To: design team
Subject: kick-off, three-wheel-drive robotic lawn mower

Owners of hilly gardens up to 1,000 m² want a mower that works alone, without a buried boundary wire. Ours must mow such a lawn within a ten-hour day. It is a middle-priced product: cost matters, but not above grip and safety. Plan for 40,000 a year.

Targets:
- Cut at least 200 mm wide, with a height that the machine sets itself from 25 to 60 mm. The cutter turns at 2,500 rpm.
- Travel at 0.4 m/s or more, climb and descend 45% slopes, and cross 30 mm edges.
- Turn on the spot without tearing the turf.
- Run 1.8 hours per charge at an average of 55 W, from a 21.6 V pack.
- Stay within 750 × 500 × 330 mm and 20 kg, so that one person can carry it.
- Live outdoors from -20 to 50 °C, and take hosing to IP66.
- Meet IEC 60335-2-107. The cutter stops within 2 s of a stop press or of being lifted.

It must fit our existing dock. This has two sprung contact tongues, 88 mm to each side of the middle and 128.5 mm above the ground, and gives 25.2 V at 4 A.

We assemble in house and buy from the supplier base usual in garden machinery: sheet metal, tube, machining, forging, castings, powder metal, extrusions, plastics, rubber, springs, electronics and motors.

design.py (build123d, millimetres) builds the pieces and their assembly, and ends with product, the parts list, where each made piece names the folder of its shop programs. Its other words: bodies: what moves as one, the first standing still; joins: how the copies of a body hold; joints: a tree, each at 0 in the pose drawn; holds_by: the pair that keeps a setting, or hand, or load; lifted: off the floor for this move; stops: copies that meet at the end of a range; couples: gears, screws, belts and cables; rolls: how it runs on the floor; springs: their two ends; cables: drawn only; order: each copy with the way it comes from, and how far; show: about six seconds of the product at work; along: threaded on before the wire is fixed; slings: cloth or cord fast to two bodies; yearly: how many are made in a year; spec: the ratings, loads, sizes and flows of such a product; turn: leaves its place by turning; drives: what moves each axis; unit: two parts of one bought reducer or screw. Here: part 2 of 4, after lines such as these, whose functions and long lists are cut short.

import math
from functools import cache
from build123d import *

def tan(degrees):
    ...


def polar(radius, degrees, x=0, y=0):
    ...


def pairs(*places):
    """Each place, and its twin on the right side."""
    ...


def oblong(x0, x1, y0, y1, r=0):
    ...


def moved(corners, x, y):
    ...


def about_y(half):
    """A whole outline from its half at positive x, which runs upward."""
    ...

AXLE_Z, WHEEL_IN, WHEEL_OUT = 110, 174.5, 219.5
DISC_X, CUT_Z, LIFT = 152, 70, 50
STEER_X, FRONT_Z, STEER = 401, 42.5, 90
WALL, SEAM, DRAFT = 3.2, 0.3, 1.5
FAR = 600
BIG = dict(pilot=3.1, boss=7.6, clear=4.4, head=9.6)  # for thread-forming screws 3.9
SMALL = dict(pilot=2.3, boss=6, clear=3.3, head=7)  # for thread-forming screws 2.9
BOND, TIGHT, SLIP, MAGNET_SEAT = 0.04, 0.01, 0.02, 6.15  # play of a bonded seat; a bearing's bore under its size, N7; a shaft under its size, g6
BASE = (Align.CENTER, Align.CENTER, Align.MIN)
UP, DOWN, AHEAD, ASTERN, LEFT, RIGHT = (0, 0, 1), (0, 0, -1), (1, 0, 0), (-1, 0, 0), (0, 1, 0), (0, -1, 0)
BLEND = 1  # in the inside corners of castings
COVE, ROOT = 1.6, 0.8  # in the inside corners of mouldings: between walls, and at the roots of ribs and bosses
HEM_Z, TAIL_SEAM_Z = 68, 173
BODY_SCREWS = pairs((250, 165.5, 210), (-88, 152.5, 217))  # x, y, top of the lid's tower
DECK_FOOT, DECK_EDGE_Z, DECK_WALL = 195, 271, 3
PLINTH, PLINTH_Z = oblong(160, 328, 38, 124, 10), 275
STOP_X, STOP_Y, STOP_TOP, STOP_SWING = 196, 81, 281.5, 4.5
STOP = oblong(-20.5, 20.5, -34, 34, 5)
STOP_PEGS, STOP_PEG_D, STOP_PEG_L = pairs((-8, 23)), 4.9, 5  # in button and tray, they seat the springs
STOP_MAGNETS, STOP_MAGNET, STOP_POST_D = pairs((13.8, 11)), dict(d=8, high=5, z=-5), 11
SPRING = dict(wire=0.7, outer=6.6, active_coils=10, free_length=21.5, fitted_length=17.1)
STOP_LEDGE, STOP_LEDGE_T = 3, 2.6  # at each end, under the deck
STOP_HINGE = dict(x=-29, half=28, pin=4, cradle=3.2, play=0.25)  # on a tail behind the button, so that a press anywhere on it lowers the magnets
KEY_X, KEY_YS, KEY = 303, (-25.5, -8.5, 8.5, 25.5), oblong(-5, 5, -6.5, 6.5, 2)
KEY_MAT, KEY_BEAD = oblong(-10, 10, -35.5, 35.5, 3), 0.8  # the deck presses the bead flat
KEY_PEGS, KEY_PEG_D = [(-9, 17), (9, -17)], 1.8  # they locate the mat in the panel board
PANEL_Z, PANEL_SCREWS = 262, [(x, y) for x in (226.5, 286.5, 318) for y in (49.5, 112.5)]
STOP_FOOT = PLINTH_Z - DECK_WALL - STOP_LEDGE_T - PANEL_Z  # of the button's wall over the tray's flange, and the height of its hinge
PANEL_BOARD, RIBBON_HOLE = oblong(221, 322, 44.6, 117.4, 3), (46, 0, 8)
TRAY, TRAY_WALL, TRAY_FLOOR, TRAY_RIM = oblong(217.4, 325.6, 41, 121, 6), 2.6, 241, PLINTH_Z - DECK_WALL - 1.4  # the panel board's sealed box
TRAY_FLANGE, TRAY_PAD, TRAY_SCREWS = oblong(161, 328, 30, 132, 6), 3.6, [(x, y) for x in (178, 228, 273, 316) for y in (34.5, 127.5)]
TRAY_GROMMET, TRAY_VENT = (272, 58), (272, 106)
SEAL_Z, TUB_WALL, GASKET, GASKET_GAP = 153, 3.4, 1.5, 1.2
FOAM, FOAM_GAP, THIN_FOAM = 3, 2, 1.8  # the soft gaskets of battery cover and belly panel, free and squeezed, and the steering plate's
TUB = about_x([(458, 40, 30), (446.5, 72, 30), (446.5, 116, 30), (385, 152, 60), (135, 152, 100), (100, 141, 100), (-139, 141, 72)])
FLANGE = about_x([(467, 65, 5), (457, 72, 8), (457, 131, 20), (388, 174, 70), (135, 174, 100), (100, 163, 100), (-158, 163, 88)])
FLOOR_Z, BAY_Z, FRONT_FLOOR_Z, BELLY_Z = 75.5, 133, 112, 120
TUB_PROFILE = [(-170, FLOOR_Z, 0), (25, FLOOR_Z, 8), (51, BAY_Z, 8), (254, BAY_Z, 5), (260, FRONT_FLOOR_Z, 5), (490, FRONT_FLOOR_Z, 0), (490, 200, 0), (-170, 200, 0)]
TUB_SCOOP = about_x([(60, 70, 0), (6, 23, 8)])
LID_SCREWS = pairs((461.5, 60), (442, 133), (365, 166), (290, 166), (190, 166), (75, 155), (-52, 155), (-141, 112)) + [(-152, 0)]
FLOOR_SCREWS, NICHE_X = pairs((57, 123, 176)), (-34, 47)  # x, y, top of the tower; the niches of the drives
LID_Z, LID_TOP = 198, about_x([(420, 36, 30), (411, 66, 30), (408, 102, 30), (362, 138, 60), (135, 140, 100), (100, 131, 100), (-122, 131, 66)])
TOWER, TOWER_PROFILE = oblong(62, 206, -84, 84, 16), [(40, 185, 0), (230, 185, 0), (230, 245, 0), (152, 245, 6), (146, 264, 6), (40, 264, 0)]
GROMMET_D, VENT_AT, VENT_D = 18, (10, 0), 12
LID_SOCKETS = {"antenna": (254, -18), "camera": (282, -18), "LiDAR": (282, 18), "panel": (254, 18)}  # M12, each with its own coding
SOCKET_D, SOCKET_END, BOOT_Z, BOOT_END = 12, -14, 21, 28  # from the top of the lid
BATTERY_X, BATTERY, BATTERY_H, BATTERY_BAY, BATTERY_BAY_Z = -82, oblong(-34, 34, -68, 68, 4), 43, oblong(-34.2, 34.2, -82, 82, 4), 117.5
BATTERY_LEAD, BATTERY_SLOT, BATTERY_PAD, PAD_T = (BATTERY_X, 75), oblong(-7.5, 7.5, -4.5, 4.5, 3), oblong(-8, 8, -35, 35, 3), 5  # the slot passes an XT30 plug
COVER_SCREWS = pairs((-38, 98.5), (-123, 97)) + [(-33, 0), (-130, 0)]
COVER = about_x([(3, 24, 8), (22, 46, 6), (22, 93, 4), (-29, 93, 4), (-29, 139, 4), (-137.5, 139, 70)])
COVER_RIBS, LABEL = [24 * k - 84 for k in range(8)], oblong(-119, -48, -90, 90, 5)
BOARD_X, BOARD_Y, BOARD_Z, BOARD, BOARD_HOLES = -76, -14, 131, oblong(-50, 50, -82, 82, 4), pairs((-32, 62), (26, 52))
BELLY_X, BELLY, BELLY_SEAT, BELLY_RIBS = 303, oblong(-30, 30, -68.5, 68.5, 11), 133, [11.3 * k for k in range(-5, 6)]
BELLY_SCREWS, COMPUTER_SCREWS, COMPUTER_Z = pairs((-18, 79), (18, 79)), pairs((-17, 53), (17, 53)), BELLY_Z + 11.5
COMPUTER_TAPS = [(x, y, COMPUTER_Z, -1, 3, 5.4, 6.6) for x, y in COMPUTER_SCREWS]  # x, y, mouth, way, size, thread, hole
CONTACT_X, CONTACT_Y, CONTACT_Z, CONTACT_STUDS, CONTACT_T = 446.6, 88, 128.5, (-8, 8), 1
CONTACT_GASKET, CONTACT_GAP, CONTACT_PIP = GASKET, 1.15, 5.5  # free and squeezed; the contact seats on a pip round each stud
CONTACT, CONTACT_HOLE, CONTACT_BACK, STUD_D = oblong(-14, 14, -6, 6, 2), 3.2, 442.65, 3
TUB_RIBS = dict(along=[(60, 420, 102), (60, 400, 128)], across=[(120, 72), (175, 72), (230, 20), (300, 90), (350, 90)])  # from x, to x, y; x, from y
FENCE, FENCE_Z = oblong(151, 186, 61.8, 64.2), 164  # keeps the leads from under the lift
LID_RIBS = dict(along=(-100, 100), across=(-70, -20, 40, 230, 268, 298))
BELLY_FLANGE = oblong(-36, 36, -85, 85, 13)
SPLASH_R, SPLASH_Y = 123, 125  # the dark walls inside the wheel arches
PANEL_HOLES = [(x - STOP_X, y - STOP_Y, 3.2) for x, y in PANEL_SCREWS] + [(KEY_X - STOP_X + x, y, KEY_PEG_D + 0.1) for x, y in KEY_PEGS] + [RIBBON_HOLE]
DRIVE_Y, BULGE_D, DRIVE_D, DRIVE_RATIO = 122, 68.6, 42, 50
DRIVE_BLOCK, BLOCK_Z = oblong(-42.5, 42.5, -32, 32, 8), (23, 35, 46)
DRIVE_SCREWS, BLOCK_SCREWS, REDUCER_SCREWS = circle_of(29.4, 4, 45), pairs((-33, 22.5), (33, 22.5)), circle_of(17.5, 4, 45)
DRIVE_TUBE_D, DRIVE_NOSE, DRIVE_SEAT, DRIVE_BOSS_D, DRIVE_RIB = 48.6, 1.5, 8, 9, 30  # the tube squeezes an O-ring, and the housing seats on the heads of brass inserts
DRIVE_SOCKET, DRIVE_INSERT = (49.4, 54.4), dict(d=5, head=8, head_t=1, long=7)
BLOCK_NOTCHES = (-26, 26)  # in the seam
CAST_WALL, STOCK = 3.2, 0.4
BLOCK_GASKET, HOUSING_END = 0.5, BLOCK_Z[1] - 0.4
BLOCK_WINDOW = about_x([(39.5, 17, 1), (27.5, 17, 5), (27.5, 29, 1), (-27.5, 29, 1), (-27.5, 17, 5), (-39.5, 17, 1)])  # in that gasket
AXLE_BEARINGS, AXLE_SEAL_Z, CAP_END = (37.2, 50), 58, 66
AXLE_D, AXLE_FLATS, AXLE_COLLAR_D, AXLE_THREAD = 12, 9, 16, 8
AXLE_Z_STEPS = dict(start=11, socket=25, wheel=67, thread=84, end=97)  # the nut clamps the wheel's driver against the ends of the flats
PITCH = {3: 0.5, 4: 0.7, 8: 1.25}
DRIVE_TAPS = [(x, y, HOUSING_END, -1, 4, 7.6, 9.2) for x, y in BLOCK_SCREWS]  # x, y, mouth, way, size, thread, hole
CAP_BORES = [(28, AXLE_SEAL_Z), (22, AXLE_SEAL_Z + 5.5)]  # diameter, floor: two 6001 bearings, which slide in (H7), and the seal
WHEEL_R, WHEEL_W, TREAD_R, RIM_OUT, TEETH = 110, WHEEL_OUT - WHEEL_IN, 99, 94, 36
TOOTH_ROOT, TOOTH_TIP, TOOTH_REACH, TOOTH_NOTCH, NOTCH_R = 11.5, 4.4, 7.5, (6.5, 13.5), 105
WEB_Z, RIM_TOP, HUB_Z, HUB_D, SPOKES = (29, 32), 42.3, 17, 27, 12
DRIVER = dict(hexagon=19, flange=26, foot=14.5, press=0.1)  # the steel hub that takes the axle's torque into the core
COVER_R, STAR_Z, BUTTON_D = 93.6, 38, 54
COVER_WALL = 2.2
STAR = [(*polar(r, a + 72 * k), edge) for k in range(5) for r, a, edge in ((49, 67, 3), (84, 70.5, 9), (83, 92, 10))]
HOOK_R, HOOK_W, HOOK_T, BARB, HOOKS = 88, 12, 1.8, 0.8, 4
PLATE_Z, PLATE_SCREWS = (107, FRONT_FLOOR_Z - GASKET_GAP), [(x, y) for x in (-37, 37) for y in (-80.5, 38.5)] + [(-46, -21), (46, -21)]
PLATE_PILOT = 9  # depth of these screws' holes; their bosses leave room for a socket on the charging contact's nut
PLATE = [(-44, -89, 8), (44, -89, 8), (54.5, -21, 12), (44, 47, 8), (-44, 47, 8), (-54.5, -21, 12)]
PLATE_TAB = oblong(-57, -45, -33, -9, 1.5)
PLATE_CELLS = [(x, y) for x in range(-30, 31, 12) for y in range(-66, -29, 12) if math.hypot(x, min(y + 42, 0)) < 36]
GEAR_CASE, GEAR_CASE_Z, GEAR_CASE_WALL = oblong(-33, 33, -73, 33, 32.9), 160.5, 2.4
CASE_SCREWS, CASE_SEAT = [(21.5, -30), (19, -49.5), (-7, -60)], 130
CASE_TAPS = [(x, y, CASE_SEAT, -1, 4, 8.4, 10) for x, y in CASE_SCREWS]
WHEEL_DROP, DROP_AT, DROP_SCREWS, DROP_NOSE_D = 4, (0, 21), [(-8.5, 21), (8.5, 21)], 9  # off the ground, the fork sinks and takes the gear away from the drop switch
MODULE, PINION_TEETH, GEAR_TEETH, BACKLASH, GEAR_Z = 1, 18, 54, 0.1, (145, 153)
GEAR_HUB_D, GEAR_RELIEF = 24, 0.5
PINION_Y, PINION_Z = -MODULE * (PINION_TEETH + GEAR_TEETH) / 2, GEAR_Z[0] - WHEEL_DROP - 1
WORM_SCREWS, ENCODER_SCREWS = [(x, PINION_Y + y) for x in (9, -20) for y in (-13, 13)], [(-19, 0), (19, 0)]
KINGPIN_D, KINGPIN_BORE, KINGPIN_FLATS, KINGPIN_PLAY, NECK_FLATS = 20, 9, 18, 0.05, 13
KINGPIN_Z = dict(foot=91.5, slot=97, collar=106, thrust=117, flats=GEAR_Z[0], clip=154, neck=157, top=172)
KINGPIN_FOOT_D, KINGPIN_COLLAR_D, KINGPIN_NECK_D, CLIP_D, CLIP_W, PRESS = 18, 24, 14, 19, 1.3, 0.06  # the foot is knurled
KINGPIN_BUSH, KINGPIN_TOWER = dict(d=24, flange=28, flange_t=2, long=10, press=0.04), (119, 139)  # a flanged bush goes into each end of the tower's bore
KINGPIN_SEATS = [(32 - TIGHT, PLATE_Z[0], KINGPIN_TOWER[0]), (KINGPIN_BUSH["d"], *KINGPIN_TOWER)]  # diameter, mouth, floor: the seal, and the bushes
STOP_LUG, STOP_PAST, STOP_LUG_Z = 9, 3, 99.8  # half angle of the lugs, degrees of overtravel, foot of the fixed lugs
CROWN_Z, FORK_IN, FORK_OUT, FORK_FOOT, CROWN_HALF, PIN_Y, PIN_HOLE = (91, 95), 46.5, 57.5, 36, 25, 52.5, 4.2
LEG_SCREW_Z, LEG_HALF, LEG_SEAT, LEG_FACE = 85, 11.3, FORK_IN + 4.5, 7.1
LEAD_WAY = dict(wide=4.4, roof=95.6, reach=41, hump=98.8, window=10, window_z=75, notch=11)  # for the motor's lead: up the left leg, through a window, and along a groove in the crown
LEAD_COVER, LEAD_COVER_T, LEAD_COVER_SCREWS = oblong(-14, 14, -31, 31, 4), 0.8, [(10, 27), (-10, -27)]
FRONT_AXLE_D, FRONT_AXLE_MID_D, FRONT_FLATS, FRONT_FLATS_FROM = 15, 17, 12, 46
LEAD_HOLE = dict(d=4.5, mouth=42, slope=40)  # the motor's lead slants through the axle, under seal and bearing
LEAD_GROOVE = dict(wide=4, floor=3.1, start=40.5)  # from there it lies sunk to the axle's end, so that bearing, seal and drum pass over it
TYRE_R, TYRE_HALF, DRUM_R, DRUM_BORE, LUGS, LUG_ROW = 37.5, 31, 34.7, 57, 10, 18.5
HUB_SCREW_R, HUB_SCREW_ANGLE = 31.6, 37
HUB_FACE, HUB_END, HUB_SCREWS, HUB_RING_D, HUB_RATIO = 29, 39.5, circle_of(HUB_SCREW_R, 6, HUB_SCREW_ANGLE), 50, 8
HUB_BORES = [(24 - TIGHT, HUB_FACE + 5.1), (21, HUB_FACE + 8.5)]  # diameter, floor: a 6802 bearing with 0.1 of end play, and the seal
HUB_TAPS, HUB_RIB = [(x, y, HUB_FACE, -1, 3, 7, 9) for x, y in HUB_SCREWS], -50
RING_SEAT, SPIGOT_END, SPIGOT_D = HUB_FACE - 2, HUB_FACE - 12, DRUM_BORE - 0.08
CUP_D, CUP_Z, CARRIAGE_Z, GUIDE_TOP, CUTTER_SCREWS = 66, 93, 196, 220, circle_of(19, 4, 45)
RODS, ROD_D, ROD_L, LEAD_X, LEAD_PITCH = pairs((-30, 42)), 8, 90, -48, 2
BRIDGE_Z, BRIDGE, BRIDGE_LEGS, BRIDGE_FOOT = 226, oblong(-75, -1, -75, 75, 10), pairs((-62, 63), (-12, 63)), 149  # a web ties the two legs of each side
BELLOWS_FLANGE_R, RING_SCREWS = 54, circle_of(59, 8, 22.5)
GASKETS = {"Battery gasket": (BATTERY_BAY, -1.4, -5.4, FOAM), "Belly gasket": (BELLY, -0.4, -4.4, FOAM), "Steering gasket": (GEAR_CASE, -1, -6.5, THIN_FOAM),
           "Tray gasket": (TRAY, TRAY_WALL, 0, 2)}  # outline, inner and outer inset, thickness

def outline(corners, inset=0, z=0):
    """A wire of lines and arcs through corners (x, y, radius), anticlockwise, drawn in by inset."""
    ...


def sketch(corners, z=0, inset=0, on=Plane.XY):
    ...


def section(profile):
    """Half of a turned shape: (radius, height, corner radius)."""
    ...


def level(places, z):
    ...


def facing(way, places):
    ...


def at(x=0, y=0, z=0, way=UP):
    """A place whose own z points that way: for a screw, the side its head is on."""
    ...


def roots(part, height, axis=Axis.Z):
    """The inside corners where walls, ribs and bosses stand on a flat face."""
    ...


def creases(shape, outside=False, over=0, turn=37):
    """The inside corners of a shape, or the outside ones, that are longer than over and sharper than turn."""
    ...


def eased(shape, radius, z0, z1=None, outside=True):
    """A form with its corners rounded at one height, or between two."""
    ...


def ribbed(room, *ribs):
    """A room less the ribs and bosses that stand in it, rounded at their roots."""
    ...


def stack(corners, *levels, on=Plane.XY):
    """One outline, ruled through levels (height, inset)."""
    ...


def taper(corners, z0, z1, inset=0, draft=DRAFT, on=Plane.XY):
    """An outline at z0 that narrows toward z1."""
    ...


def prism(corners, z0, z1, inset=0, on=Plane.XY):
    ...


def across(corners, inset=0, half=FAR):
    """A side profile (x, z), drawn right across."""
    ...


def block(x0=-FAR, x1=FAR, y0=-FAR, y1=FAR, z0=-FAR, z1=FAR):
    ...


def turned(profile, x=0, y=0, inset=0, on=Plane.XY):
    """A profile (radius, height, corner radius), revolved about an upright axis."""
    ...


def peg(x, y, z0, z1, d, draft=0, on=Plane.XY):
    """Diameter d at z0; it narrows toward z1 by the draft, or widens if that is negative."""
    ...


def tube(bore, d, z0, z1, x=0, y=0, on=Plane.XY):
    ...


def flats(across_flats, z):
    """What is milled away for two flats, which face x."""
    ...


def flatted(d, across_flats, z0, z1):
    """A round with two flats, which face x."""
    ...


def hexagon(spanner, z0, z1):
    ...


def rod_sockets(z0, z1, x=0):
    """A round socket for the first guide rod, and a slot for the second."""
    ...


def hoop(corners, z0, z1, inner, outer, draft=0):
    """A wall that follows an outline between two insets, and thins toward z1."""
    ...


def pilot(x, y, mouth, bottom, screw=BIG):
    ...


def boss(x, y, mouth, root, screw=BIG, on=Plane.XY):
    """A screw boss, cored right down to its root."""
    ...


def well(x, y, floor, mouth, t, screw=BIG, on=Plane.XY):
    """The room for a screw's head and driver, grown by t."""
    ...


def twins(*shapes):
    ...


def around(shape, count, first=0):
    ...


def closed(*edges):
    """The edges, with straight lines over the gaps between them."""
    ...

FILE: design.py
def make_stop_button():
    """About its own middle, from the top of the tray's flange. It stands outside the seal: rain runs round it and off the flange."""
    top, roof, seat = STOP_TOP - PANEL_Z, SPRING["fitted_length"], STOP_MAGNET["z"] + STOP_MAGNET["high"]
    (x0, y0, r), _, (x1, y1, _), _ = STOP
    back, half = STOP_HINGE["x"], STOP_HINGE["half"]
    reach = half + STOP_HINGE["play"] + STOP_HINGE["cradle"]
    flange = block(z1=0).rotate(Axis((back, 0, STOP_FOOT), LEFT), -STOP_SWING)  # as the pressed button meets it
    with BuildPart() as button:
        loft([sketch(STOP, STOP_FOOT), sketch(STOP, top - 2.5, 0.6), sketch(STOP, top, 2.2)], ruled=True)
        for ledge in (oblong(x0 + r, x1 - r, y0 - STOP_LEDGE, y1 + STOP_LEDGE, 2), oblong(back, x0 + 2, -half, half)):
            extrude(sketch(ledge, STOP_FOOT), STOP_LEDGE_T, taper=DRAFT)
        add(peg(back, STOP_FOOT, -reach, reach, STOP_HINGE["pin"], on=Plane.XZ))
        extrude(sketch(STOP, STOP_FOOT, 2.2), roof - STOP_FOOT, taper=DRAFT, mode=Mode.SUBTRACT)
        fillet(roots(button, roof), COVE)
        add([peg(x, y, top - 1, roof - STOP_PEG_L, STOP_PEG_D, DRAFT) for x, y in STOP_PEGS])
        for x, y in STOP_MAGNETS:
            add(peg(x, y, STOP_MAGNET["z"], top - 2.3, STOP_POST_D, -0.6))
            add([peg(x, y, seat, STOP_MAGNET["z"] - 1, STOP_MAGNET["d"] + 0.08, -0.6), peg(x, y, seat, roof - 1.5, STOP_MAGNET["d"] - 1, 0.6)], mode=Mode.SUBTRACT)
        add(taper(oblong(x1 - 2, x1 - 0.3, -4, 4), 0, STOP_FOOT + 1, draft=-0.6).cut(flange))  # the foot between the magnets ends the swing
    return button.part


def stop_cradle():
    """It carries the left end of the stop button's pin, and the deck shuts it."""
    x, z = STOP_X + STOP_HINGE["x"], PANEL_Z + STOP_FOOT
    y, r = STOP_Y + STOP_HINGE["half"] + STOP_HINGE["play"] / 2, (STOP_HINGE["pin"] + STOP_HINGE["play"]) / 2
    cheeks = taper(oblong(x - r - TRAY_WALL, x + r + TRAY_WALL, y, y + STOP_HINGE["cradle"]), PANEL_Z - 1, z + 1, draft=0.6)
    return cheeks.cut(peg(x, z, -FAR, FAR, 2 * r, on=Plane.XZ), across(moved(about_y([(r, 0, 0), (r + 0.2, 2, 0)]), x, z)))


def tray_form(t):
    """The box, t under its outside: from its floor to the top of the flange, and the room in it up to the rim."""
    top = TRAY_RIM + 1 if t else PANEL_Z
    return eased(taper(TRAY, top, TRAY_FLOOR + t, t - (top - PANEL_Z) * tan(1), 1), 1.5 * TRAY_WALL - t, TRAY_FLOOR + t)


def make_panel_tray():
    """It shuts the panel board in against the deck, and its flange carries the stop button."""
    pegs, posts = moved(STOP_PEGS, STOP_X, STOP_Y), moved(STOP_MAGNETS, STOP_X - 0.3, STOP_Y)  # the posts swing back as they sink
    with BuildPart() as tray:
        extrude(sketch(TRAY_FLANGE, PANEL_Z), -TRAY_WALL, taper=DRAFT)
        add([tray_form(0), taper(TRAY, PANEL_Z, TRAY_RIM, draft=0.6)])
        fillet(roots(tray, PANEL_Z - TRAY_WALL), TRAY_WALL / 2)
        fillet(roots(tray, PANEL_Z), ROOT)
        add([peg(x, y, PANEL_Z - 1, PANEL_Z - TRAY_PAD, SMALL["head"] + 1, 2) for x, y in TRAY_SCREWS] + [peg(x, y, PANEL_Z - 1, PANEL_Z + STOP_PEG_L, STOP_PEG_D, 4) for x, y in pegs])
        add([stop_cradle(), stop_cradle().mirror(Plane.XZ.offset(-STOP_Y))])
        add(tray_form(TRAY_WALL), mode=Mode.SUBTRACT)
        add(taper(oblong(KEY_X - 1, KEY_X + 1, STOP_Y - 12, STOP_Y + 12), TRAY_FLOOR + 1, PANEL_Z - 1.6, draft=0.6))  # it backs the board under the keys
        fillet(roots(tray, TRAY_FLOOR + TRAY_WALL), ROOT)
        for places, z, d in ((TRAY_SCREWS, PANEL_Z, SMALL["clear"]), (posts, PANEL_Z, STOP_POST_D + 2), ([TRAY_GROMMET], TRAY_FLOOR + TRAY_WALL, GROMMET_D), ([TRAY_VENT], TRAY_FLOOR + TRAY_WALL, VENT_D)):
            with level(places, z):
                Hole(d / 2, TRAY_PAD + 1)
    return tray.part


def make_stop_spring():
    with BuildPart() as spring:
        Cylinder(SPRING["outer"] / 2, SPRING["fitted_length"], align=BASE)
        Hole(SPRING["outer"] / 2 - SPRING["wire"])
    return spring.part


def make_keypad():
    """From the top of the panel board: a mat on a rim, with a sealing bead over the rim and a plunger under each key."""
    top = PLINTH_Z - DECK_WALL - PANEL_Z
    with BuildPart() as keypad:
        extrude(sketch(KEY_MAT), top, taper=DRAFT)
        extrude(sketch(KEY_MAT, inset=2), top - 1.2, taper=DRAFT, mode=Mode.SUBTRACT)
        add([hoop(KEY_MAT, top - 0.1, top + KEY_BEAD, 2, 0.5, 15), *(peg(x, y, 0, -2.5, KEY_PEG_D, 2) for x, y in KEY_PEGS)])
        for y in KEY_YS:
            extrude(sketch(moved(KEY, 0, y), top - 0.5), DECK_WALL + 1.3, taper=2)
            add(peg(0, y, top - 1, 5.2, 5, 3))
        fillet(keypad.edges().group_by(Axis.Z)[-1], 0.6)
    return keypad.part


# ================================================================ chassis
def drive_niche():
    """The left of the two flat-walled niches that the drives sit in."""
    return taper(oblong(*NICHE_X, 60, 143.5, 4), -DRIVE_Y, -DRIVE_Y - 130, draft=-1, on=Plane.XZ)


@cache
def tub_form(t):
    """The tub's outside, or the room t within it, which has round corners."""
    past = 10 * bool(t)
    body = taper(TUB, SEAL_Z + past, 60, t - past * tan(1), 1) & across(TUB_PROFILE, t)
    steps = twins(taper(oblong(-27, 70, 95, 200, 5), 106 + t, 60, -t, -DRAFT))
    bulges = twins(peg(0, AXLE_Z, -85, -DRIVE_Y - 4, BULGE_D - 2 * t, on=Plane.XZ))
    niches = twins(taper(oblong(*NICHE_X, DRIVE_Y, 200, 4), 143.5 + t, 60, -t, -0.6) if t else drive_niche())
    battery_bay = eased(taper(moved(BATTERY_BAY, BATTERY_X, 0), BATTERY_BAY_Z + t, 60, -t, -1), COVE + t, BATTERY_BAY_Z + t)
    bays = [battery_bay, taper(oblong(235, BELLY_X + 35, -75, 75, 15), BELLY_Z + t, 105, -0.5 * t, -45)]
    scoop = taper(TUB_SCOOP, 70, 103 + t, -1.2 * t - 1, 24)
    if t < TUB_WALL:
        return body.cut(*steps, scoop).fuse(*bulges).cut(*niches, *bays)
    return eased(body.cut(*steps, scoop, *niches, *bays), COVE, 60, SEAL_Z).fuse(*(bulge.cut(*niches) for bulge in bulges))


def blind_bosses():
    """Bosses in the tub that are screwed into from below: x, y, mouth, depth, screw."""
    floor = [(x, y, FLOOR_Z, 11, BIG) for x, y in COVER_SCREWS] + [(STEER_X + x, y, FRONT_FLOOR_Z, PLATE_PILOT, BIG) for x, y in PLATE_SCREWS]
    return floor + [(DISC_X + x, y, BAY_Z, 8, SMALL) for x, y in RING_SCREWS]


DRIVE_WALL = Plane((0, DRIVE_Y, AXLE_Z), x_dir=ASTERN, z_dir=LEFT)


def drive_socket():
    """The ring that centres the left drive, with four blind bosses for its inserts."""
    inner, outer = (d / 2 for d in DRIVE_SOCKET)
    top = DRIVE_SEAT - DRIVE_INSERT["head_t"]
    ring = turned([(inner - 0.1, -1), (outer + 2, -1), (outer + 2, 0), (outer + 0.1, 0, 1.5 * ROOT), (outer, top), (inner, top)], on=DRIVE_WALL)
    return ring.fuse(*(peg(x, y, top, -1, DRIVE_BOSS_D, -0.6, DRIVE_WALL) for x, y in DRIVE_SCREWS))


def drive_holes():
    return [peg(0, 0, -6, 1, DRIVE_D + 0.6, on=DRIVE_WALL), *(peg(x, y, 0, DRIVE_SEAT, DRIVE_INSERT["d"], on=DRIVE_WALL) for x, y in DRIVE_SCREWS)]


def floor_wells(t):
    return [peg(x, y, z - WALL + t, BAY_Z + 1 if t else BAY_Z - 3, BIG["head"] + 1.45 * t, -0.7) for x, y, z in FLOOR_SCREWS]


def contact_holes():
    return twins(*(peg(CONTACT_Y + y, CONTACT_Z, CONTACT_X - 7, CONTACT_X + CONTACT_GAP + 1, CONTACT_HOLE, on=Plane.YZ) for y in CONTACT_STUDS))


def tub_ribs():
    along = [taper(oblong(x0, x1, y - 1.1, y + 1.1), 100, 146, draft=0.5) for x0, x1, y in TUB_RIBS["along"]]
    cross = [taper(oblong(x - 1.1, x + 1.1, y, 160), 100, 145, draft=0.5) for x, y in TUB_RIBS["across"]]
    return twins(*along, *cross, taper(FENCE, BAY_Z, FENCE_Z, draft=0.5))


def make_tub():
    bay, belly = BAY_Z + TUB_WALL, moved(BELLY, BELLY_X, 0)
    inside = [peg(x, y, z + depth + 2.4, z, screw["boss"], -1) for x, y, z, depth, screw in blind_bosses()]
    inside += [boss(BELLY_X + x, y, BELLY_SEAT, FRONT_FLOOR_Z) for x, y in BELLY_SCREWS]
    posts = [boss(BOARD_X + x, BOARD_Y + y, BOARD_Z, BATTERY_BAY_Z, SMALL) for x, y in BOARD_HOLES]
    posts += [boss(DISC_X + x, y, BRIDGE_FOOT, BAY_Z) for x, y in BRIDGE_LEGS] + [peg(DISC_X + x, y, BAY_Z, CARRIAGE_Z - LIFT, ROD_D + 6) for x, y in RODS]
    collars = [hoop(belly, BELLY_Z, BELLY_SEAT - FOAM_GAP, 1, -4.2, 1), tube(CUP_D, CUP_D + 12, BAY_Z, bay + 4, DISC_X)]
    near_x, near_y = PLATE_SCREWS[2]  # this boss is tied to the front wall
    inside += [taper(oblong(STEER_X + near_x, CONTACT_X - 1, near_y - 2.3, near_y + 2.3), FRONT_FLOOR_Z, FRONT_FLOOR_Z + PLATE_PILOT + 2, draft=0.5)]
    with BuildPart() as tub:
        add(tub_form(0))
        fillet(roots(tub, DRIVE_Y, Axis.Y) + roots(tub, -DRIVE_Y, Axis.Y), ROOT)
        add([taper(FLANGE, SEAL_Z - 3, SEAL_Z - 6.2), hoop(TUB, SEAL_Z - 3.5, SEAL_Z, -5, -7.5, 1)])
        fillet(roots(tub, SEAL_Z - 6.2), COVE)
        fillet(roots(tub, SEAL_Z - 3), ROOT)
        add([peg(x, y, SEAL_Z - 3, z, BIG["boss"] + 0.4, 1) for x, y in LID_SCREWS for z in (SEAL_Z, SEAL_Z - 12)])
        add(twins(taper(moved(CONTACT, CONTACT_Y, CONTACT_Z), CONTACT_X, CONTACT_X - 2, -1, -3, Plane.YZ)))
        add(twins(drive_socket(), *(peg(CONTACT_Y + y, CONTACT_Z, CONTACT_X + CONTACT_GAP, CONTACT_X - 1, CONTACT_PIP - 0.1, -3, Plane.YZ) for y in CONTACT_STUDS)))
        add(ribbed(tub_form(TUB_WALL), *tub_ribs(), *posts, *collars).cut(*inside), mode=Mode.SUBTRACT)
        add(floor_wells(WALL))
        add(floor_wells(0), mode=Mode.SUBTRACT)
        with Locations(*FLOOR_SCREWS):
            Hole(BIG["clear"] / 2, WALL + 1)
        add([taper(oblong(BATTERY_X + x - 1, BATTERY_X + x + 1, y, y + math.copysign(14, y)), BATTERY_BAY_Z + 1, 92, draft=0.5) for x, y in pairs((-20, 68.4), (20, 68.4))])
        add([pilot(x, y, z, z + depth, screw) for x, y, z, depth, screw in blind_bosses()], mode=Mode.SUBTRACT)
        for places, d, depth in ((LID_SCREWS, BIG["pilot"], 13), (BODY_SCREWS, BIG["head"], 7)):
            with level(places, SEAL_Z):
                Hole(d / 2, depth)
        add([peg(DISC_X, 0, BAY_Z - 1, bay + 5, CUP_D + 6, -1), taper(moved(BATTERY_SLOT, *BATTERY_LEAD), BATTERY_BAY_Z - 1, BATTERY_BAY_Z + 5, draft=-1)], mode=Mode.SUBTRACT)
        add([taper(belly, BELLY_Z - 1, BELLY_SEAT, draft=-1), prism(moved(GEAR_CASE, STEER_X, 0), FRONT_FLOOR_Z - 1, FRONT_FLOOR_Z + 5, -0.5)], mode=Mode.SUBTRACT)
        add([*twins(*drive_holes()), *contact_holes(), *rod_sockets(bay, CARRIAGE_Z, DISC_X)], mode=Mode.SUBTRACT)
    return tub.part


@cache
def lid_form(t):
    foot = [outline(TUB, 1.1 * t, SEAL_Z - 5 * bool(t)), outline(TUB, 1.1 * t + 0.2, SEAL_Z + 5 - 0.3 * t)]
    dome = Solid.make_loft([*foot, outline(LID_TOP, 0.7 * t, LID_Z - t)], ruled=True)
    form = dome.fuse(taper(TOWER, 188, 270, t, 2) & across(TOWER_PROFILE, t))
    return eased(eased(form, COVE + TUB_WALL - t, LID_Z - t, 270), COVE + t, LID_Z - t, outside=False)


def splash_fin():
    """It stands on the lid beside the left wheel, on a rounded root."""
    top = AXLE_Z + SPLASH_R + 1
    half = [(2.4, 188, 0), (2.4, LID_Z, 0), (1.4, LID_Z, ROOT), (1, top, 0)]
    fin = prism([(SPLASH_Y + y, z, r) for y, z, r in half] + [(SPLASH_Y - y, z, r) for y, z, r in half[::-1]], -100, 100, on=Plane.YZ)
    return fin & taper(oblong(-86, 66, 0, 200), top, 187, draft=-0.6) & peg(0, AXLE_Z, -200, 0, 2 * SPLASH_R, on=Plane.XZ)

def make_lid():
    ribs = [taper(oblong(x - 1.1, x + 1.1, -150, 150), LID_Z, LID_Z - 13, draft=0.6) for x in LID_RIBS["across"]]
    ribs += [taper(oblong(-130, 420, y - 1.1, y + 1.1), LID_Z, LID_Z - 12, draft=0.6) for y in LID_RIBS["along"]]
    with BuildPart() as lid:
        add(lid_form(0))
        add(taper(FLANGE, SEAL_Z, SEAL_Z + WALL))
        fillet(roots(lid, SEAL_Z + WALL), COVE)
        add(twins(splash_fin()))
        add([peg(x, y, z, SEAL_Z + 1, BIG["head"] + 4.6, -0.7) for x, y, z in BODY_SCREWS])
        fillet(creases(lid.part).filter_by_position(Axis.Z, SEAL_Z + WALL - 0.1, SEAL_Z + 7), ROOT)
        add(ribbed(lid_form(TUB_WALL), *ribs, *(boss(x, y, z, LID_Z) for x, y, z in FLOOR_SCREWS)), mode=Mode.SUBTRACT)
        add([eased(peg(x, y, z - WALL, SEAL_Z - 1, BIG["head"], -0.7), ROOT, z - WALL) for x, y, z in BODY_SCREWS], mode=Mode.SUBTRACT)
        with Locations(*BODY_SCREWS, *((x, y, SEAL_Z + WALL) for x, y in LID_SCREWS)):
            Hole(BIG["clear"] / 2, WALL + 1)
        for places, d in ((LID_SOCKETS.values(), SOCKET_D + 0.2), ([VENT_AT], VENT_D)):
            with level(places, LID_Z):
                Hole(d / 2, TUB_WALL + 1)
    return lid.part


def make_lid_seal():
    with BuildPart() as seal:
        add(hoop(TUB, 0, 3.8, -0.9, -4.1))
    return seal.part


def make_battery_cover():
    top, seat = FLOOR_Z - 0.2, FLOOR_Z - WALL
    with BuildPart() as cover:
        add(taper(COVER, top, HEM_Z, draft=5))
        add(taper(COVER, top + 1, HEM_Z + 3, 2.4, 5), mode=Mode.SUBTRACT)
        add(hoop(moved(BATTERY_BAY, BATTERY_X, 0), HEM_Z + 1, FLOOR_Z - 0.3, -0.1, -5.2, 1))
        add(hoop(moved(BATTERY_BAY, BATTERY_X, 0), FLOOR_Z - FOAM_GAP, FLOOR_Z, -1.38, -5.6), mode=Mode.SUBTRACT)  # rebate for the gasket
        add([peg(x, y, FLOOR_Z, HEM_Z + 1, BIG["head"] + 3.6, -1) for x, y in COVER_SCREWS])
        add([taper(oblong(-136 + y * y / 1500, -121, y - 1.2, y + 1.2), HEM_Z + 1, HEM_Z - 8, draft=1) & across([(-150, 55), (-138, 55), (-118, 70), (-150, 70)]) for y in COVER_RIBS])
        add([peg(x, y, seat, HEM_Z - 1, BIG["head"] - 0.6, -1) for x, y in COVER_SCREWS], mode=Mode.SUBTRACT)
        with level(COVER_SCREWS, seat):
            Hole(BIG["clear"] / 2, WALL + 1)
        extrude(sketch(LABEL, HEM_Z), 0.5, mode=Mode.SUBTRACT)
    return cover.part


def make_gasket(name):
    corners, inner, outer, thickness = GASKETS[name]
    with BuildPart() as gasket:
        with BuildSketch():
            add(sketch(corners, inset=outer))
            add(sketch(corners, inset=inner), mode=Mode.SUBTRACT)
        extrude(amount=thickness)
    return gasket.part


def make_battery_pad():
    with BuildPart() as pad:
        extrude(sketch(BATTERY_PAD), PAD_T)
    return pad.part


@cache
def belly_panel_casting():
    """A finned tray: the computing module lies in it, and sheds its heat through the floor."""
    floor = BELLY_Z + 0.5
    with BuildPart() as panel:
        extrude(sketch(BELLY, BELLY_SEAT + 1, 0.2), floor - BELLY_SEAT - 1, taper=2)
        extrude(sketch(BELLY_FLANGE, BELLY_SEAT), CAST_WALL, taper=1)
        with BuildSketch(Plane.XY.offset(floor)):
            with Locations(*((0, y) for y in BELLY_RIBS)):
                RectangleRounded(56, 3, 1.2)
        extrude(amount=FRONT_FLOOR_Z + 1 - floor, taper=2)
        fillet(roots(panel, floor), BLEND / 2)
        add(taper(BELLY, BELLY_SEAT + 5, floor + CAST_WALL, CAST_WALL, 3), mode=Mode.SUBTRACT)
        fillet(roots(panel, floor + CAST_WALL), BLEND)
        add([peg(x, y, COMPUTER_Z, floor + 2, SMALL["boss"] + 0.4, -3) for x, y in COMPUTER_SCREWS])
        with level(BELLY_SCREWS, BELLY_SEAT):
            Hole(BIG["clear"] / 2)
    return panel.part


def make_belly_panel():
    with BuildPart() as panel:
        add(belly_panel_casting())
        add([tapped(*tap) for tap in COMPUTER_TAPS], mode=Mode.SUBTRACT)
    return panel.part


def make_charging_contact():
    with BuildPart() as contact:
        extrude(sketch(CONTACT), CONTACT_T)
        with Locations(*((x, 0, CONTACT_T) for x in CONTACT_STUDS)):
            Hole(STUD_D / 2)  # for flush self-clinching studs
    return contact.part


def make_contact_gasket():
    with BuildPart() as gasket:
        extrude(sketch(CONTACT), CONTACT_GASKET)
        with Locations(*((x, 0) for x in CONTACT_STUDS)):
            Hole(CONTACT_PIP / 2 + 0.1)
    return gasket.part


def make_control_board():
    with BuildPart() as board:
        extrude(sketch(BOARD), 1.6)
        with level(BOARD_HOLES, 0):
            Hole(1.6)
    return board.part


def make_panel_board():
    with BuildPart() as board:
        extrude(sketch(moved(PANEL_BOARD, -STOP_X, -STOP_Y)), 1.6)
        for x, y, d in PANEL_HOLES:
            with Locations((x, y)):
                Hole(d / 2)
    return board.part


# ================================================================ rear drives
def cored(x, y, mouth, bottom, d=2.8):
    return peg(x, y, mouth, bottom, d, 1.5)


@cache
def drive_housing_casting():
    face, joint = BLOCK_Z[0], HOUSING_END
    web, reach = face + CAST_WALL, math.hypot(*DRIVE_SCREWS[0]) + DRIVE_BOSS_D / 2
    lug = taper(oblong(15, reach, -DRIVE_BOSS_D / 2, DRIVE_BOSS_D / 2, DRIVE_BOSS_D / 2 - 0.1), DRIVE_SEAT, face + 1, draft=-1.5)
    with BuildPart() as casting:
        extrude(sketch(DRIVE_BLOCK, joint), face - joint, taper=DRAFT)
        add([peg(0, 0, DRIVE_NOSE, face + 1, DRIVE_TUBE_D, -1), *around(lug, len(DRIVE_SCREWS), 45), taper(oblong(-1, 1, -DRIVE_RIB, DRIVE_RIB), DRIVE_SEAT, face + 1, draft=-1.5)])
        add(taper(DRIVE_BLOCK, joint + 1, web, CAST_WALL - 0.4, 3), mode=Mode.SUBTRACT)
        add([peg(x, y, joint, web - 1, 8.4, -2) for x, y in BLOCK_SCREWS] + [peg(0, 0, AXLE_BEARINGS[0] - 0.2, web - 1, 27.7, -0.6)])
        add([peg(0, 0, face, -1, DRIVE_D + 0.3, -0.7), peg(0, 0, face - 1, joint + 5, 22.2, -1)], mode=Mode.SUBTRACT)
        add([peg(x, y, web + 0.5, DRIVE_SEAT - 1, 4.4, -1) for x, y in DRIVE_SCREWS] + [cored(x, y, joint + 0.5, joint - 8.6) for x, y in BLOCK_SCREWS], mode=Mode.SUBTRACT)
        with level(REDUCER_SCREWS, face):
            Hole(1.75, CAST_WALL + 1)
    return casting.part


def tapped(x, y, mouth, way, d, thread, depth, on=Plane.XY):
    """A thread at its major diameter, over the deeper hole of its tap drill."""
    core = d - PITCH[d]
    return turned([(0, mouth), (d / 2, mouth), (d / 2, mouth + way * thread), (core / 2, mouth + way * thread), (core / 2, mouth + way * depth), (0, mouth + way * (depth + 0.3 * core))], x, y, on=on)


def make_drive_housing():
    with BuildPart() as housing:
        add(drive_housing_casting())
        add([tapped(*tap) for tap in DRIVE_TAPS], mode=Mode.SUBTRACT)
    return housing.part


def make_block_gasket():
    with BuildPart() as gasket:
        with BuildSketch():
            add(sketch(DRIVE_BLOCK))
            add(sketch(BLOCK_WINDOW), mode=Mode.SUBTRACT)
            with Locations(*BLOCK_SCREWS):
                Circle(2.25, mode=Mode.SUBTRACT)
        extrude(amount=BLOCK_GASKET)
    return gasket.part


def cast_bore(mouth, floor, d):
    """The cored hole that leaves stock for boring to d."""
    return peg(0, 0, mouth, floor, d - 2 * STOCK + 0.2, 0.8)


def block_notches():
    joint, side = BLOCK_Z[1], DRIVE_BLOCK[2][1]
    shape = about_y([(3, joint - 1, 0), (1.8, joint + 5, 1)])
    return twins(*(across(moved(shape, x, 0)) & taper(oblong(-50, 50, side - 0.8, side + 5), joint - 1, joint + 6, draft=2) for x in BLOCK_NOTCHES))


@cache
def bearing_cap_casting():
    _, joint, face = BLOCK_Z
    corners = [taper(oblong(-12, 12, -12, 12, 6), joint - 2, face, draft=-2).moved(Location((x + math.copysign(6, x), y + math.copysign(6, y), 0))) for x, y in BLOCK_SCREWS]
    with BuildPart() as casting:
        extrude(sketch(DRIVE_BLOCK, joint), face - joint, taper=DRAFT)
        add(taper(DRIVE_BLOCK, joint - 1, face - CAST_WALL, CAST_WALL - 0.4, 3).cut(*corners), mode=Mode.SUBTRACT)
        revolve(section([(0, joint), (17.3, joint), (17.7, face - 1), (17.7, face), (17.3, AXLE_SEAL_Z + 2), (14.5, CAP_END), (0, CAP_END)]), Axis.Z)
        revolve(section([(25, face - 1), (28, face - 1), (27.7, face + 5), (25.3, face + 5)]), Axis.Z)
        fillet(roots(casting, face) + roots(casting, face - CAST_WALL), BLEND)
        add([peg(x, y, joint + CAST_WALL, face + 1, 8.2, -2) for x, y in BLOCK_SCREWS] + block_notches(), mode=Mode.SUBTRACT)
        with level(BLOCK_SCREWS, joint):
            Hole(2.25)
        add([cast_bore(joint - 1, floor, d) for d, floor in CAP_BORES] + [peg(0, 0, joint, CAP_END + 1, AXLE_D + 2)], mode=Mode.SUBTRACT)
    return casting.part


def bored(d, mouth, floor, lead=0.5):
    """A bore with a lead-in chamfer."""
    way = math.copysign(lead, floor - mouth)
    return turned([(0, mouth), (d / 2 + lead, mouth), (d / 2, mouth + way), (d / 2, floor), (0, floor)])


def make_bearing_cap():
    with BuildPart() as cap:
        add(bearing_cap_casting())
        add([bored(d, BLOCK_Z[1], floor) for d, floor in CAP_BORES], mode=Mode.SUBTRACT)
    return cap.part


def axle_profile():
    z, r, collar, thread = AXLE_Z_STEPS, AXLE_D / 2, AXLE_COLLAR_D / 2, AXLE_THREAD / 2
    inner, outer = AXLE_BEARINGS[0] + 8, AXLE_BEARINGS[1]
    return [(r - 0.8, z["start"]), (r, z["start"] + 0.8), (r, inner), (collar, inner), (collar, outer), (r, outer), (r, z["thread"] - 0.8), (r - 0.8, z["thread"]),
            (thread, z["thread"]), (thread, z["end"] - 1), (thread - 1, z["end"])]


def make_axle():
    z = AXLE_Z_STEPS
    with BuildPart() as axle:
        revolve(section([(0, z["start"]), *axle_profile(), (0, z["end"])]), Axis.Z)
        for z0, z1 in ((z["start"], z["socket"]), (z["wheel"], z["thread"])):
            extrude(flats(AXLE_FLATS, z0), z1 - z0, mode=Mode.SUBTRACT)
    return axle.part


# ================================================================ rear wheels
def rim_body():
    """The rim's outside, with the keys that drive the tread."""
    middle = WHEEL_W / 2
    rim = turned([(0, 0), (RIM_OUT - 0.3, 0), (RIM_OUT, middle), (RIM_OUT - 0.3, RIM_TOP), (0, RIM_TOP)])
    key = stack(oblong(RIM_OUT - 2, RIM_OUT + 1.5, -1.5, 1.5), (4, 0.25), (middle, 0), (RIM_TOP - 4, 0.25))
    return rim.fuse(*around(key, SPOKES))


@cache
def make_wheel_core():
    under_web, over_web = WEB_Z
    spoke = taper(oblong(12, RIM_OUT - 2, -1.2, 1.2), under_web + 1, 2, draft=0.6) & across([(0, HUB_Z + 1), (31, HUB_Z + 1), (50, 3), (100, 3), (100, 40), (0, 40)])
    with BuildPart() as core:
        add(rim_body())
        add([peg(0, 0, under_web, -1, 2 * RIM_OUT - 7.4, -0.6), peg(0, 0, over_web, WHEEL_W, 2 * RIM_OUT - 7, -1)], mode=Mode.SUBTRACT)
        add([peg(0, 0, HUB_Z, under_web + 1, HUB_D, -0.6), *around(spoke, SPOKES, 15)])
        revolve(section([(56.3, 10), (57.7, 10), (58.1, under_web + 1), (55.9, under_web + 1)]), Axis.Z)
        fillet([edge for edge in creases(core.part) if round((edge.vertices().sort_by(Axis.Z)[-1]).Z, 3) == under_web and abs((edge % 0.5).Z) > 0.9], COVE)
        fillet(roots(core, under_web), 1.5 * ROOT)
        fillet(roots(core, over_web), COVE)
        add(hexagon(DRIVER["hexagon"], 0, WHEEL_W), mode=Mode.SUBTRACT)
        with BuildSketch(Plane.XY.offset(under_web - 0.5)):
            with PolarLocations(HOOK_R + 0.1, HOOKS):
                Rectangle(HOOK_T + 1.3, HOOK_W + 0.8, align=(Align.MAX, Align.CENTER))
        extrude(amount=over_web - under_web + 1.5, mode=Mode.SUBTRACT)
    return core.part


def driver_bore(z0, z1):
    return flatted(AXLE_D + 0.06, AXLE_FLATS + 0.06, z0, z1)


def make_wheel_driver():
    with BuildPart() as driver:
        add([peg(0, 0, DRIVER["foot"], HUB_Z, DRIVER["flange"]), hexagon(DRIVER["hexagon"] + DRIVER["press"], HUB_Z, WEB_Z[1])])
        add(driver_bore(0, WHEEL_W), mode=Mode.SUBTRACT)
    return driver.part


def tooth(way):
    """A lug that reaches the outer (1) or inner (-1) edge of the tread, with a notch near that edge."""
    middle = WHEEL_W / 2
    shape = [(TREAD_R - 1.5, -TOOTH_ROOT / 2), (WHEEL_R, -TOOTH_TIP / 2), (WHEEL_R, TOOTH_TIP / 2), (TREAD_R - 1.5, TOOTH_ROOT / 2)]
    lug = stack(shape, (middle - way * TOOTH_REACH, 0.1), (middle, 0), (middle + way * middle, 0.25))
    near, far = (middle + way * z for z in TOOTH_NOTCH)
    return lug.cut(across([(NOTCH_R, near + way), (WHEEL_R + 1, near - way * 0.5), (WHEEL_R + 1, far + way * 0.5), (NOTCH_R, far - way)], half=10))


def make_tread():
    with BuildPart() as tread:
        revolve(section([(RIM_OUT - 2, 0), (TREAD_R - 0.3, 0), (TREAD_R, WHEEL_W / 2), (TREAD_R - 0.3, WHEEL_W), (RIM_OUT + 0.4, WHEEL_W), (RIM_OUT + 0.2, RIM_TOP), (RIM_OUT - 2, RIM_TOP)]), Axis.Z)
        add(around(tooth(1), TEETH // 2, 0) + around(tooth(-1), TEETH // 2, 360 / TEETH))
        add(rim_body(), mode=Mode.SUBTRACT)
    return tread.part


@cache
def hub_cover_form(t):
    """The cover's face, t under the surface. At the full wall its border lies level, on the rim."""
    border = [(r, z - (z - RIM_TOP) * t / COVER_WALL) for r, z in ((COVER_R + t, WHEEL_W - 0.8), (HOOK_R - 3.5, WHEEL_W - 0.2))]
    dish = turned([(0, 30), (COVER_R + t, 30), *border, (45, WHEEL_W + 1.8 - t, 300), (0, WHEEL_W + 1.8 - t)])
    star = stack(STAR, (STAR_Z - t, 7.5 - 0.45 * t), (WHEEL_W + 3, -2.5 - 1.4 * t))
    return dish.cut(star).fuse(turned([(0, 33), (BUTTON_D / 2 + 1.5 - t, 33), (BUTTON_D / 2 - 1.5 - t, WHEEL_W + 1 - 0.5 * t), (BUTTON_D / 2 - 4 - 0.4 * t, WHEEL_W + 3 - t), (0, WHEEL_W + 3 - t)]))


def make_hub_cover():
    catch, root = WEB_Z[0] - 0.15, HOOK_R - HOOK_T
    hook = across([(root, catch - 3), (HOOK_R - 0.7, catch - 3), (HOOK_R + BARB, catch - 0.5), (HOOK_R + BARB, catch), (HOOK_R, catch), (HOOK_R, RIM_TOP + 1), (root - 0.3, RIM_TOP + 1)], half=HOOK_W / 2)
    with BuildPart() as cover:
        add(hub_cover_form(0))
        add(hub_cover_form(COVER_WALL), mode=Mode.SUBTRACT)
        fillet(creases(cover.part), COVER_WALL / 2)
        add(around(hook, HOOKS))
    return cover.part


# ================================================================ steering
def sector(r0, r1, middle, half, z0, z1):
    return taper([polar(r0, middle - half), polar(r1, middle - half), polar(r1, middle + half), polar(r0, middle + half)], z0, z1)


@cache
def steering_plate_casting():
    bottom, top = PLATE_Z
    step, tower = KINGPIN_TOWER
    gusset = taper(oblong(14, 27, -1.9, 1.9), top - 1, tower, draft=1.5) & across([(0, top - 2), (27, top - 2), (26, top + 4), (15, tower - 2), (0, tower - 2)])
    with BuildPart() as casting:
        for corners in (PLATE, PLATE_TAB):
            extrude(sketch(corners, top), bottom - top, taper=1)
        add([peg(0, 0, top - 1, step + 3, 39.5, 1.5), peg(0, 0, step, tower, 32, 1.5)])
        fillet(roots(casting, top) + roots(casting, step + 3), 2 * BLEND)
        add([peg(x, y, top - 1, FRONT_FLOOR_Z, 9, 3) for x, y in PLATE_SCREWS] + [peg(x, y, CASE_SEAT, top - 1, 8.4, -1.5) for x, y in CASE_SCREWS] + around(gusset, 3, 90))
        add(hoop(GEAR_CASE, top - 1, top + 3, 5, 2.5, 2))  # the gear case's register, which sets the gears' centres
        add([sector(20.5, 26, side * (180 - STEER - STOP_PAST - 2 * STOP_LUG), STOP_LUG, bottom + 1, STOP_LUG_Z) for side in (1, -1)])
        with BuildSketch(Plane.XY.offset(bottom)):
            with Locations(*PLATE_CELLS):
                RectangleRounded(10.3, 10.3, 1)
        extrude(amount=1.3, taper=8, mode=Mode.SUBTRACT)
        with level(PLATE_SCREWS, top):
            Hole(BIG["clear"] / 2)
        add([cast_bore(mouth, floor, d) for d, mouth, floor in KINGPIN_SEATS] + [cored(x, y, CASE_SEAT + 0.5, CASE_SEAT - 9.4) for x, y in CASE_SCREWS], mode=Mode.SUBTRACT)
        add(peg(0, 0, tower, tower - 1.5, KINGPIN_BUSH["d"] + 1, 45), mode=Mode.SUBTRACT)  # lead-in for the upper bush
    return casting.part


def make_steering_plate():
    with BuildPart() as plate:
        add(steering_plate_casting())
        add([bored(*seat) for seat in KINGPIN_SEATS] + [tapped(*tap) for tap in CASE_TAPS], mode=Mode.SUBTRACT)
    return plate.part


def gear_case_form(t):
    top = GEAR_CASE_Z - 1.25 * t
    wells = [well(x, y, CASE_SEAT + WALL, GEAR_CASE_Z + 5, t * WALL / GEAR_CASE_WALL, dict(head=8.4 - 0.65 * t)) for x, y in CASE_SCREWS]
    return eased(taper(GEAR_CASE, PLATE_Z[1] - bool(t), top, t, 0.7), COVE + GEAR_CASE_WALL - t, top).cut(*wells)


def make_gear_case():
    with BuildPart() as case:
        add(gear_case_form(0))
        add(gear_case_form(GEAR_CASE_WALL), mode=Mode.SUBTRACT)
        add([peg(x, y, GEAR_CASE_Z - 1, GEAR_CASE_Z + 3, SMALL["boss"] + 0.4, 2) for x, y in ENCODER_SCREWS + DROP_SCREWS])
        fillet(roots(case, GEAR_CASE_Z) + roots(case, CASE_SEAT + WALL), ROOT / 2)
        for places, d in (([(0, 0)], KINGPIN_NECK_D + 5), ([(0, PINION_Y)], 14.2), ([DROP_AT], DROP_NOSE_D + 0.3), (WORM_SCREWS, 3.4), (ENCODER_SCREWS + DROP_SCREWS, SMALL["pilot"])):
            with level(places, GEAR_CASE_Z):
                Hole(d / 2, 4)
        with level(CASE_SCREWS, CASE_SEAT):
            Hole(BIG["clear"] / 2, WALL + 1)
    return case.part


def kingpin_profile():
    z, foot, collar, r, neck = KINGPIN_Z, (KINGPIN_FOOT_D + PRESS) / 2, KINGPIN_COLLAR_D / 2, (KINGPIN_D - KINGPIN_PLAY) / 2, KINGPIN_NECK_D / 2
    return [(foot - 0.6, z["foot"]), (foot, z["foot"] + 1), (foot, z["collar"]), (collar, z["collar"]), (collar, z["thrust"] - 1), (collar - 0.5, z["thrust"]), (r, z["thrust"]),
            (r, z["neck"] - 0.6), (r - 0.6, z["neck"]), (neck, z["neck"]), (neck, z["top"] - 0.5), (neck - 0.5, z["top"])]


def make_kingpin():
    z = KINGPIN_Z
    with BuildPart() as kingpin:
        revolve(section([(KINGPIN_BORE / 2, z["foot"]), *kingpin_profile(), (KINGPIN_BORE / 2, z["top"])]), Axis.Z)
        revolve(section(oblong(CLIP_D / 2, KINGPIN_D, z["clip"], z["clip"] + CLIP_W)), Axis.Z, mode=Mode.SUBTRACT)  # groove for a DIN 471 ring
        for across_flats, start in ((KINGPIN_FLATS, z["flats"]), (NECK_FLATS, z["neck"])):
            extrude(flats(across_flats, start), z["top"] - start, mode=Mode.SUBTRACT)
        add(block(-LEAD_WAY["wide"] / 2, LEAD_WAY["wide"] / 2, z1=z["slot"]), mode=Mode.SUBTRACT)  # the motor's lead comes in here
    return kingpin.part


def toothing(teeth, z, first):
    """Involute teeth of 20 degrees; the first points at that angle."""
    pitch = MODULE * teeth / 2
    base, root, tip = pitch * math.cos(math.radians(20)), pitch - 1.25 * MODULE, pitch + MODULE
    involute = lambda r: math.tan(math.acos(min(base / r, 1))) - math.acos(min(base / r, 1))
    half = lambda r: math.degrees((math.pi * MODULE / 2 - BACKLASH) / (2 * pitch) + involute(pitch) - involute(r))
    radii, edges = (root, (max(base, root) + tip) / 2 - 0.2, tip), []
    for k in range(teeth):
        middle = first + 360 * k / teeth
        edges += [Edge.make_three_point_arc(*(polar(r, middle + side * half(r)) for r in radii[::-side])) for side in (-1, 1)]
    return Face(closed(*edges)).moved(Location((0, 0, z)))


def gear_bore(z0, z1):
    return flatted(KINGPIN_D + 0.1, KINGPIN_FLATS + 0.1, z0, z1)


def make_steering_gear():
    """Its hub stands proud on both sides: under the circlip, and as the thrust face on which the fork hangs."""
    z0, z1 = GEAR_Z
    with BuildPart() as gear:
        extrude(toothing(GEAR_TEETH, z0 + GEAR_RELIEF, -90 + 180 / GEAR_TEETH), z1 - z0 - GEAR_RELIEF, UP)
        add(peg(0, 0, z0, KINGPIN_Z["clip"], GEAR_HUB_D))
        add(gear_bore(z0, z1 + 2), mode=Mode.SUBTRACT)
    return gear.part


def d_shaft(z0, z1, play=0):
    """The 8 mm shaft with a 7 mm flat that the motors have."""
    return peg(0, 0, z0, z1, 8 + play) & block(x1=3 + play / 2)


def make_pinion():
    with BuildPart() as pinion:
        extrude(toothing(PINION_TEETH, 0, 90), GEAR_Z[1] - GEAR_Z[0] + WHEEL_DROP + 2, UP)
        add(d_shaft(-1, 20, 2 * BOND), mode=Mode.SUBTRACT)
    return pinion.part


def lead_groove(t):
    """Under the crown, grown by t."""
    half = LEAD_WAY["wide"] / 2 + t
    return taper(oblong(-half, half, -LEAD_WAY["reach"] - t, LEAD_WAY["reach"] + t, half - 0.2), LEAD_WAY["roof"] + t, CROWN_Z[0] - 1, draft=-3)


@cache
def fork_casting():
    bottom, top = CROWN_Z
    slot, way, hump = FRONT_FLATS / 2 + 0.1, LEAD_WAY["wide"] / 2, LEAD_WAY["hump"]
    cheek = across([(-LEG_HALF + 1, 52), (LEG_HALF - 1, 52), (CROWN_HALF - 2, bottom - 8), (CROWN_HALF - 1, bottom + 1), (1 - CROWN_HALF, bottom + 1), (2 - CROWN_HALF, bottom - 8)])
    leg = taper(oblong(-LEG_HALF, LEG_HALF, FORK_IN, FORK_OUT, 1.5), FORK_FOOT, bottom + 1, draft=-0.6).fuse(taper(oblong(-30, 30, FORK_IN + 0.2, FORK_IN + 3.4), FORK_FOOT, bottom + 1, draft=-0.6) & cheek)
    seat = block(y0=40, y1=70, z0=FORK_FOOT - 1, z1=FRONT_Z).fuse(peg(0, FRONT_Z, -70, -40, FRONT_AXLE_D + 0.06, on=Plane.XZ))
    channel = taper(oblong(-slot, slot, 40, 70), FORK_FOOT - 1, bottom, (FORK_FOOT - 1 - FRONT_Z) * tan(0.7), 0.7) & seat.fuse(taper(oblong(-9, 9, FORK_IN + 4, 80), FRONT_Z, bottom, draft=0.6))
    notch = prism(about_y([(way + 0.5, FRONT_Z, 0), (way, FRONT_Z + LEAD_WAY["notch"], way - 0.3)]), -70, -40, on=Plane.XZ)
    rib = prism([(-54, top - 2), (54, top - 2), (54, top + 1), (34, hump), (-34, hump), (-54, top + 1)], -30, 30, on=Plane.YZ)
    with BuildPart() as casting:
        extrude(sketch(oblong(-CROWN_HALF, CROWN_HALF, -FORK_OUT - 1, FORK_OUT + 1, 9), top), bottom - top, taper=DRAFT)
        add(peg(0, 0, top - 1, KINGPIN_Z["collar"], 30, 2))
        fillet(roots(casting, top), 2 * BLEND)
        add([*twins(leg.cut(channel, notch)), lead_groove(hump - LEAD_WAY["roof"]) & block(z0=top - 1)])
        add([taper(oblong(x - 1.8, x + 1.8, -54, 54), top - 1, hump, draft=2) & rib for x in (-10, 10)] + [peg(x, y, top - 1, hump, 7.4, 2) for x, y in LEAD_COVER_SCREWS])
        add(sector(20.5, 24.5, 180, STOP_LUG, top - 1, PLATE_Z[0] - 1))
        add([cast_bore(KINGPIN_Z["collar"] + 1, bottom - 1, KINGPIN_FOOT_D), lead_groove(0)], mode=Mode.SUBTRACT)
    return casting.part


def make_fork():
    with BuildPart() as fork:
        add(fork_casting())
        add(bored(KINGPIN_FOOT_D, KINGPIN_Z["collar"], CROWN_Z[0] - 1), mode=Mode.SUBTRACT)
        with facing(AHEAD, pairs((0, PIN_Y, FRONT_Z))):
            Hole(PIN_HOLE / 2, LEG_HALF + 1)
        with facing(LEFT, pairs((0, FORK_IN + 2, LEG_SCREW_Z))):
            Hole(1.5, 4)
        with Locations(at(0, FORK_IN + 2, LEAD_WAY["window_z"], LEFT)):
            Hole(LEAD_WAY["window"] / 2, 4)
        with level(LEAD_COVER_SCREWS, CROWN_Z[1]):
            Hole(1.5, 5)
    return fork.part


def make_lead_cover():
    """It shuts the crown's groove over the tyre."""
    with BuildPart() as cover:
        extrude(sketch(LEAD_COVER), LEAD_COVER_T)
        with level(LEAD_COVER_SCREWS, 0):
            Hole(1.7)
    return cover.part


def make_leg_cover():
    """x across the leg and y up it, from the screw; z outward from the floor of the leg's channel."""
    with BuildPart() as cover:
        extrude(sketch(about_y([(LEG_HALF, -30, 2), (LEG_HALF + 1, 5.6, 2)]), LEG_FACE), 1.6, taper=5)
        add([peg(0, 0, 0, LEG_FACE + 0.5, 10, -1), *(taper(oblong(x - 0.8, x + 0.8, -27, -21), LEG_FACE + 0.5, 2) for x in (-4.6, 4.6))])
        add(peg(0, 0, 2.6, LEG_FACE + 3, 6.6, -1), mode=Mode.SUBTRACT)
        Hole(1.7)
    return cover.part


# ================================================================ front wheel; z runs to the right along its axle
def front_axle_profile():
    r, middle = (FRONT_AXLE_D - SLIP) / 2, (FRONT_AXLE_MID_D - SLIP) / 2
    half = [(middle, HUB_FACE - 0.5), (middle - 0.3, HUB_FACE), (r, HUB_FACE), (r, FORK_OUT - 0.8), (r - 0.8, FORK_OUT)]
    return [(r, -z) for r, z in half[::-1]] + half


def lead_hole():
    """From its outer mouth on top of the axle; z points out of it."""
    return Plane((0, FRONT_AXLE_D / 2, -LEAD_HOLE["mouth"]), x_dir=(1, 0, 0), z_dir=(0, tan(LEAD_HOLE["slope"]), -1))


def make_front_axle():
    with BuildPart() as axle:
        revolve(section([(0, -FORK_OUT), *front_axle_profile(), (0, FORK_OUT)]), Axis.Z)
        for side in (1, -1):
            extrude(flats(FRONT_FLATS, side * FRONT_FLATS_FROM), side * FORK_OUT, mode=Mode.SUBTRACT)
            with Locations(at(0, 0, side * PIN_Y, AHEAD)):
                Hole(PIN_HOLE / 2)
        with Locations(lead_hole()):
            Hole(LEAD_HOLE["d"] / 2)
        with BuildSketch(Plane.XZ.offset(-LEAD_GROOVE["floor"])):
            SlotCenterPoint((0, -FORK_OUT), (0, -LEAD_GROOVE["start"]), LEAD_GROOVE["wide"])
        extrude(amount=-FRONT_AXLE_D, mode=Mode.SUBTRACT)
    return axle.part


def hub_end():
    """The stepped outside that both ends of the hub have, from the bearing's boss outward."""
    return [(30, HUB_FACE + 4), (29, HUB_FACE + 6), (21.5, HUB_FACE + 6), (20.5, HUB_FACE + 8), (15, HUB_FACE + 8), (14, HUB_END), (FRONT_AXLE_D / 2 + 1, HUB_END)]

def hub_inside():
    """The cored seats for seal and bearing, and the boss round them."""
    (seat, floor), (seal, end) = ((d / 2 - STOCK, z) for d, z in HUB_BORES)
    return [(FRONT_AXLE_D / 2 + 1, end), (seal - 0.1, end), (seal, floor), (seat - 0.1, floor), (seat, HUB_FACE - 1), (15, HUB_FACE - 1), (15.5, HUB_FACE + 2)]


def drum_r(z):
    return DRUM_R - (HUB_FACE - z) * tan(0.6)


@cache
def hub_drum_casting():
    bore = DRUM_BORE / 2 - STOCK
    end = [(r, -z) for r, z in [(drum_r(-TYRE_HALF), TYRE_HALF), (drum_r(-TYRE_HALF) - 1.5, HUB_FACE + 4), *hub_end(), *hub_inside(), (bore - 2.2, HUB_FACE + 2), (bore - 0.9, HUB_FACE + 0.6)]]
    with BuildPart() as casting:
        revolve(section([(DRUM_R, HUB_FACE), *end, (bore, HUB_FACE)]), Axis.Z)
    return casting.part


def make_hub_drum():
    with BuildPart() as drum:
        add(hub_drum_casting())
        add([bored(DRUM_BORE, HUB_FACE, HUB_FACE - 13), *(bored(d, 1 - HUB_FACE, -floor) for d, floor in HUB_BORES)], mode=Mode.SUBTRACT)
        add([tapped(*tap) for tap in HUB_TAPS], mode=Mode.SUBTRACT)
    return drum.part


@cache
def hub_side_cover_casting():
    ring, spigot = HUB_RING_D / 2 - STOCK, SPIGOT_D / 2 + STOCK
    with BuildPart() as casting:
        revolve(section([(spigot, HUB_FACE), (DRUM_R, HUB_FACE), (DRUM_R - 0.2, HUB_FACE + 4), *hub_end(), *hub_inside(), (ring - 2.2, HUB_FACE + 2), (ring - 2, RING_SEAT),
                         (ring - 0.1, RING_SEAT), (ring + 0.1, SPIGOT_END), (spigot - 0.2, SPIGOT_END)]), Axis.Z)
        add(taper(oblong(20, DRUM_R - 0.6, -1, 1), HUB_FACE + 3.5, HUB_FACE + 6.6, draft=3).rotate(Axis.Z, HUB_RIB))
        with level(HUB_SCREWS, HUB_FACE):
            Hole(1.65)
        add(around(taper(oblong(HUB_SCREW_R - 3, 45, -3, 3, 2.95), HUB_FACE + 2.6, HUB_END, draft=-2), len(HUB_SCREWS), HUB_SCREW_ANGLE), mode=Mode.SUBTRACT)
    return casting.part
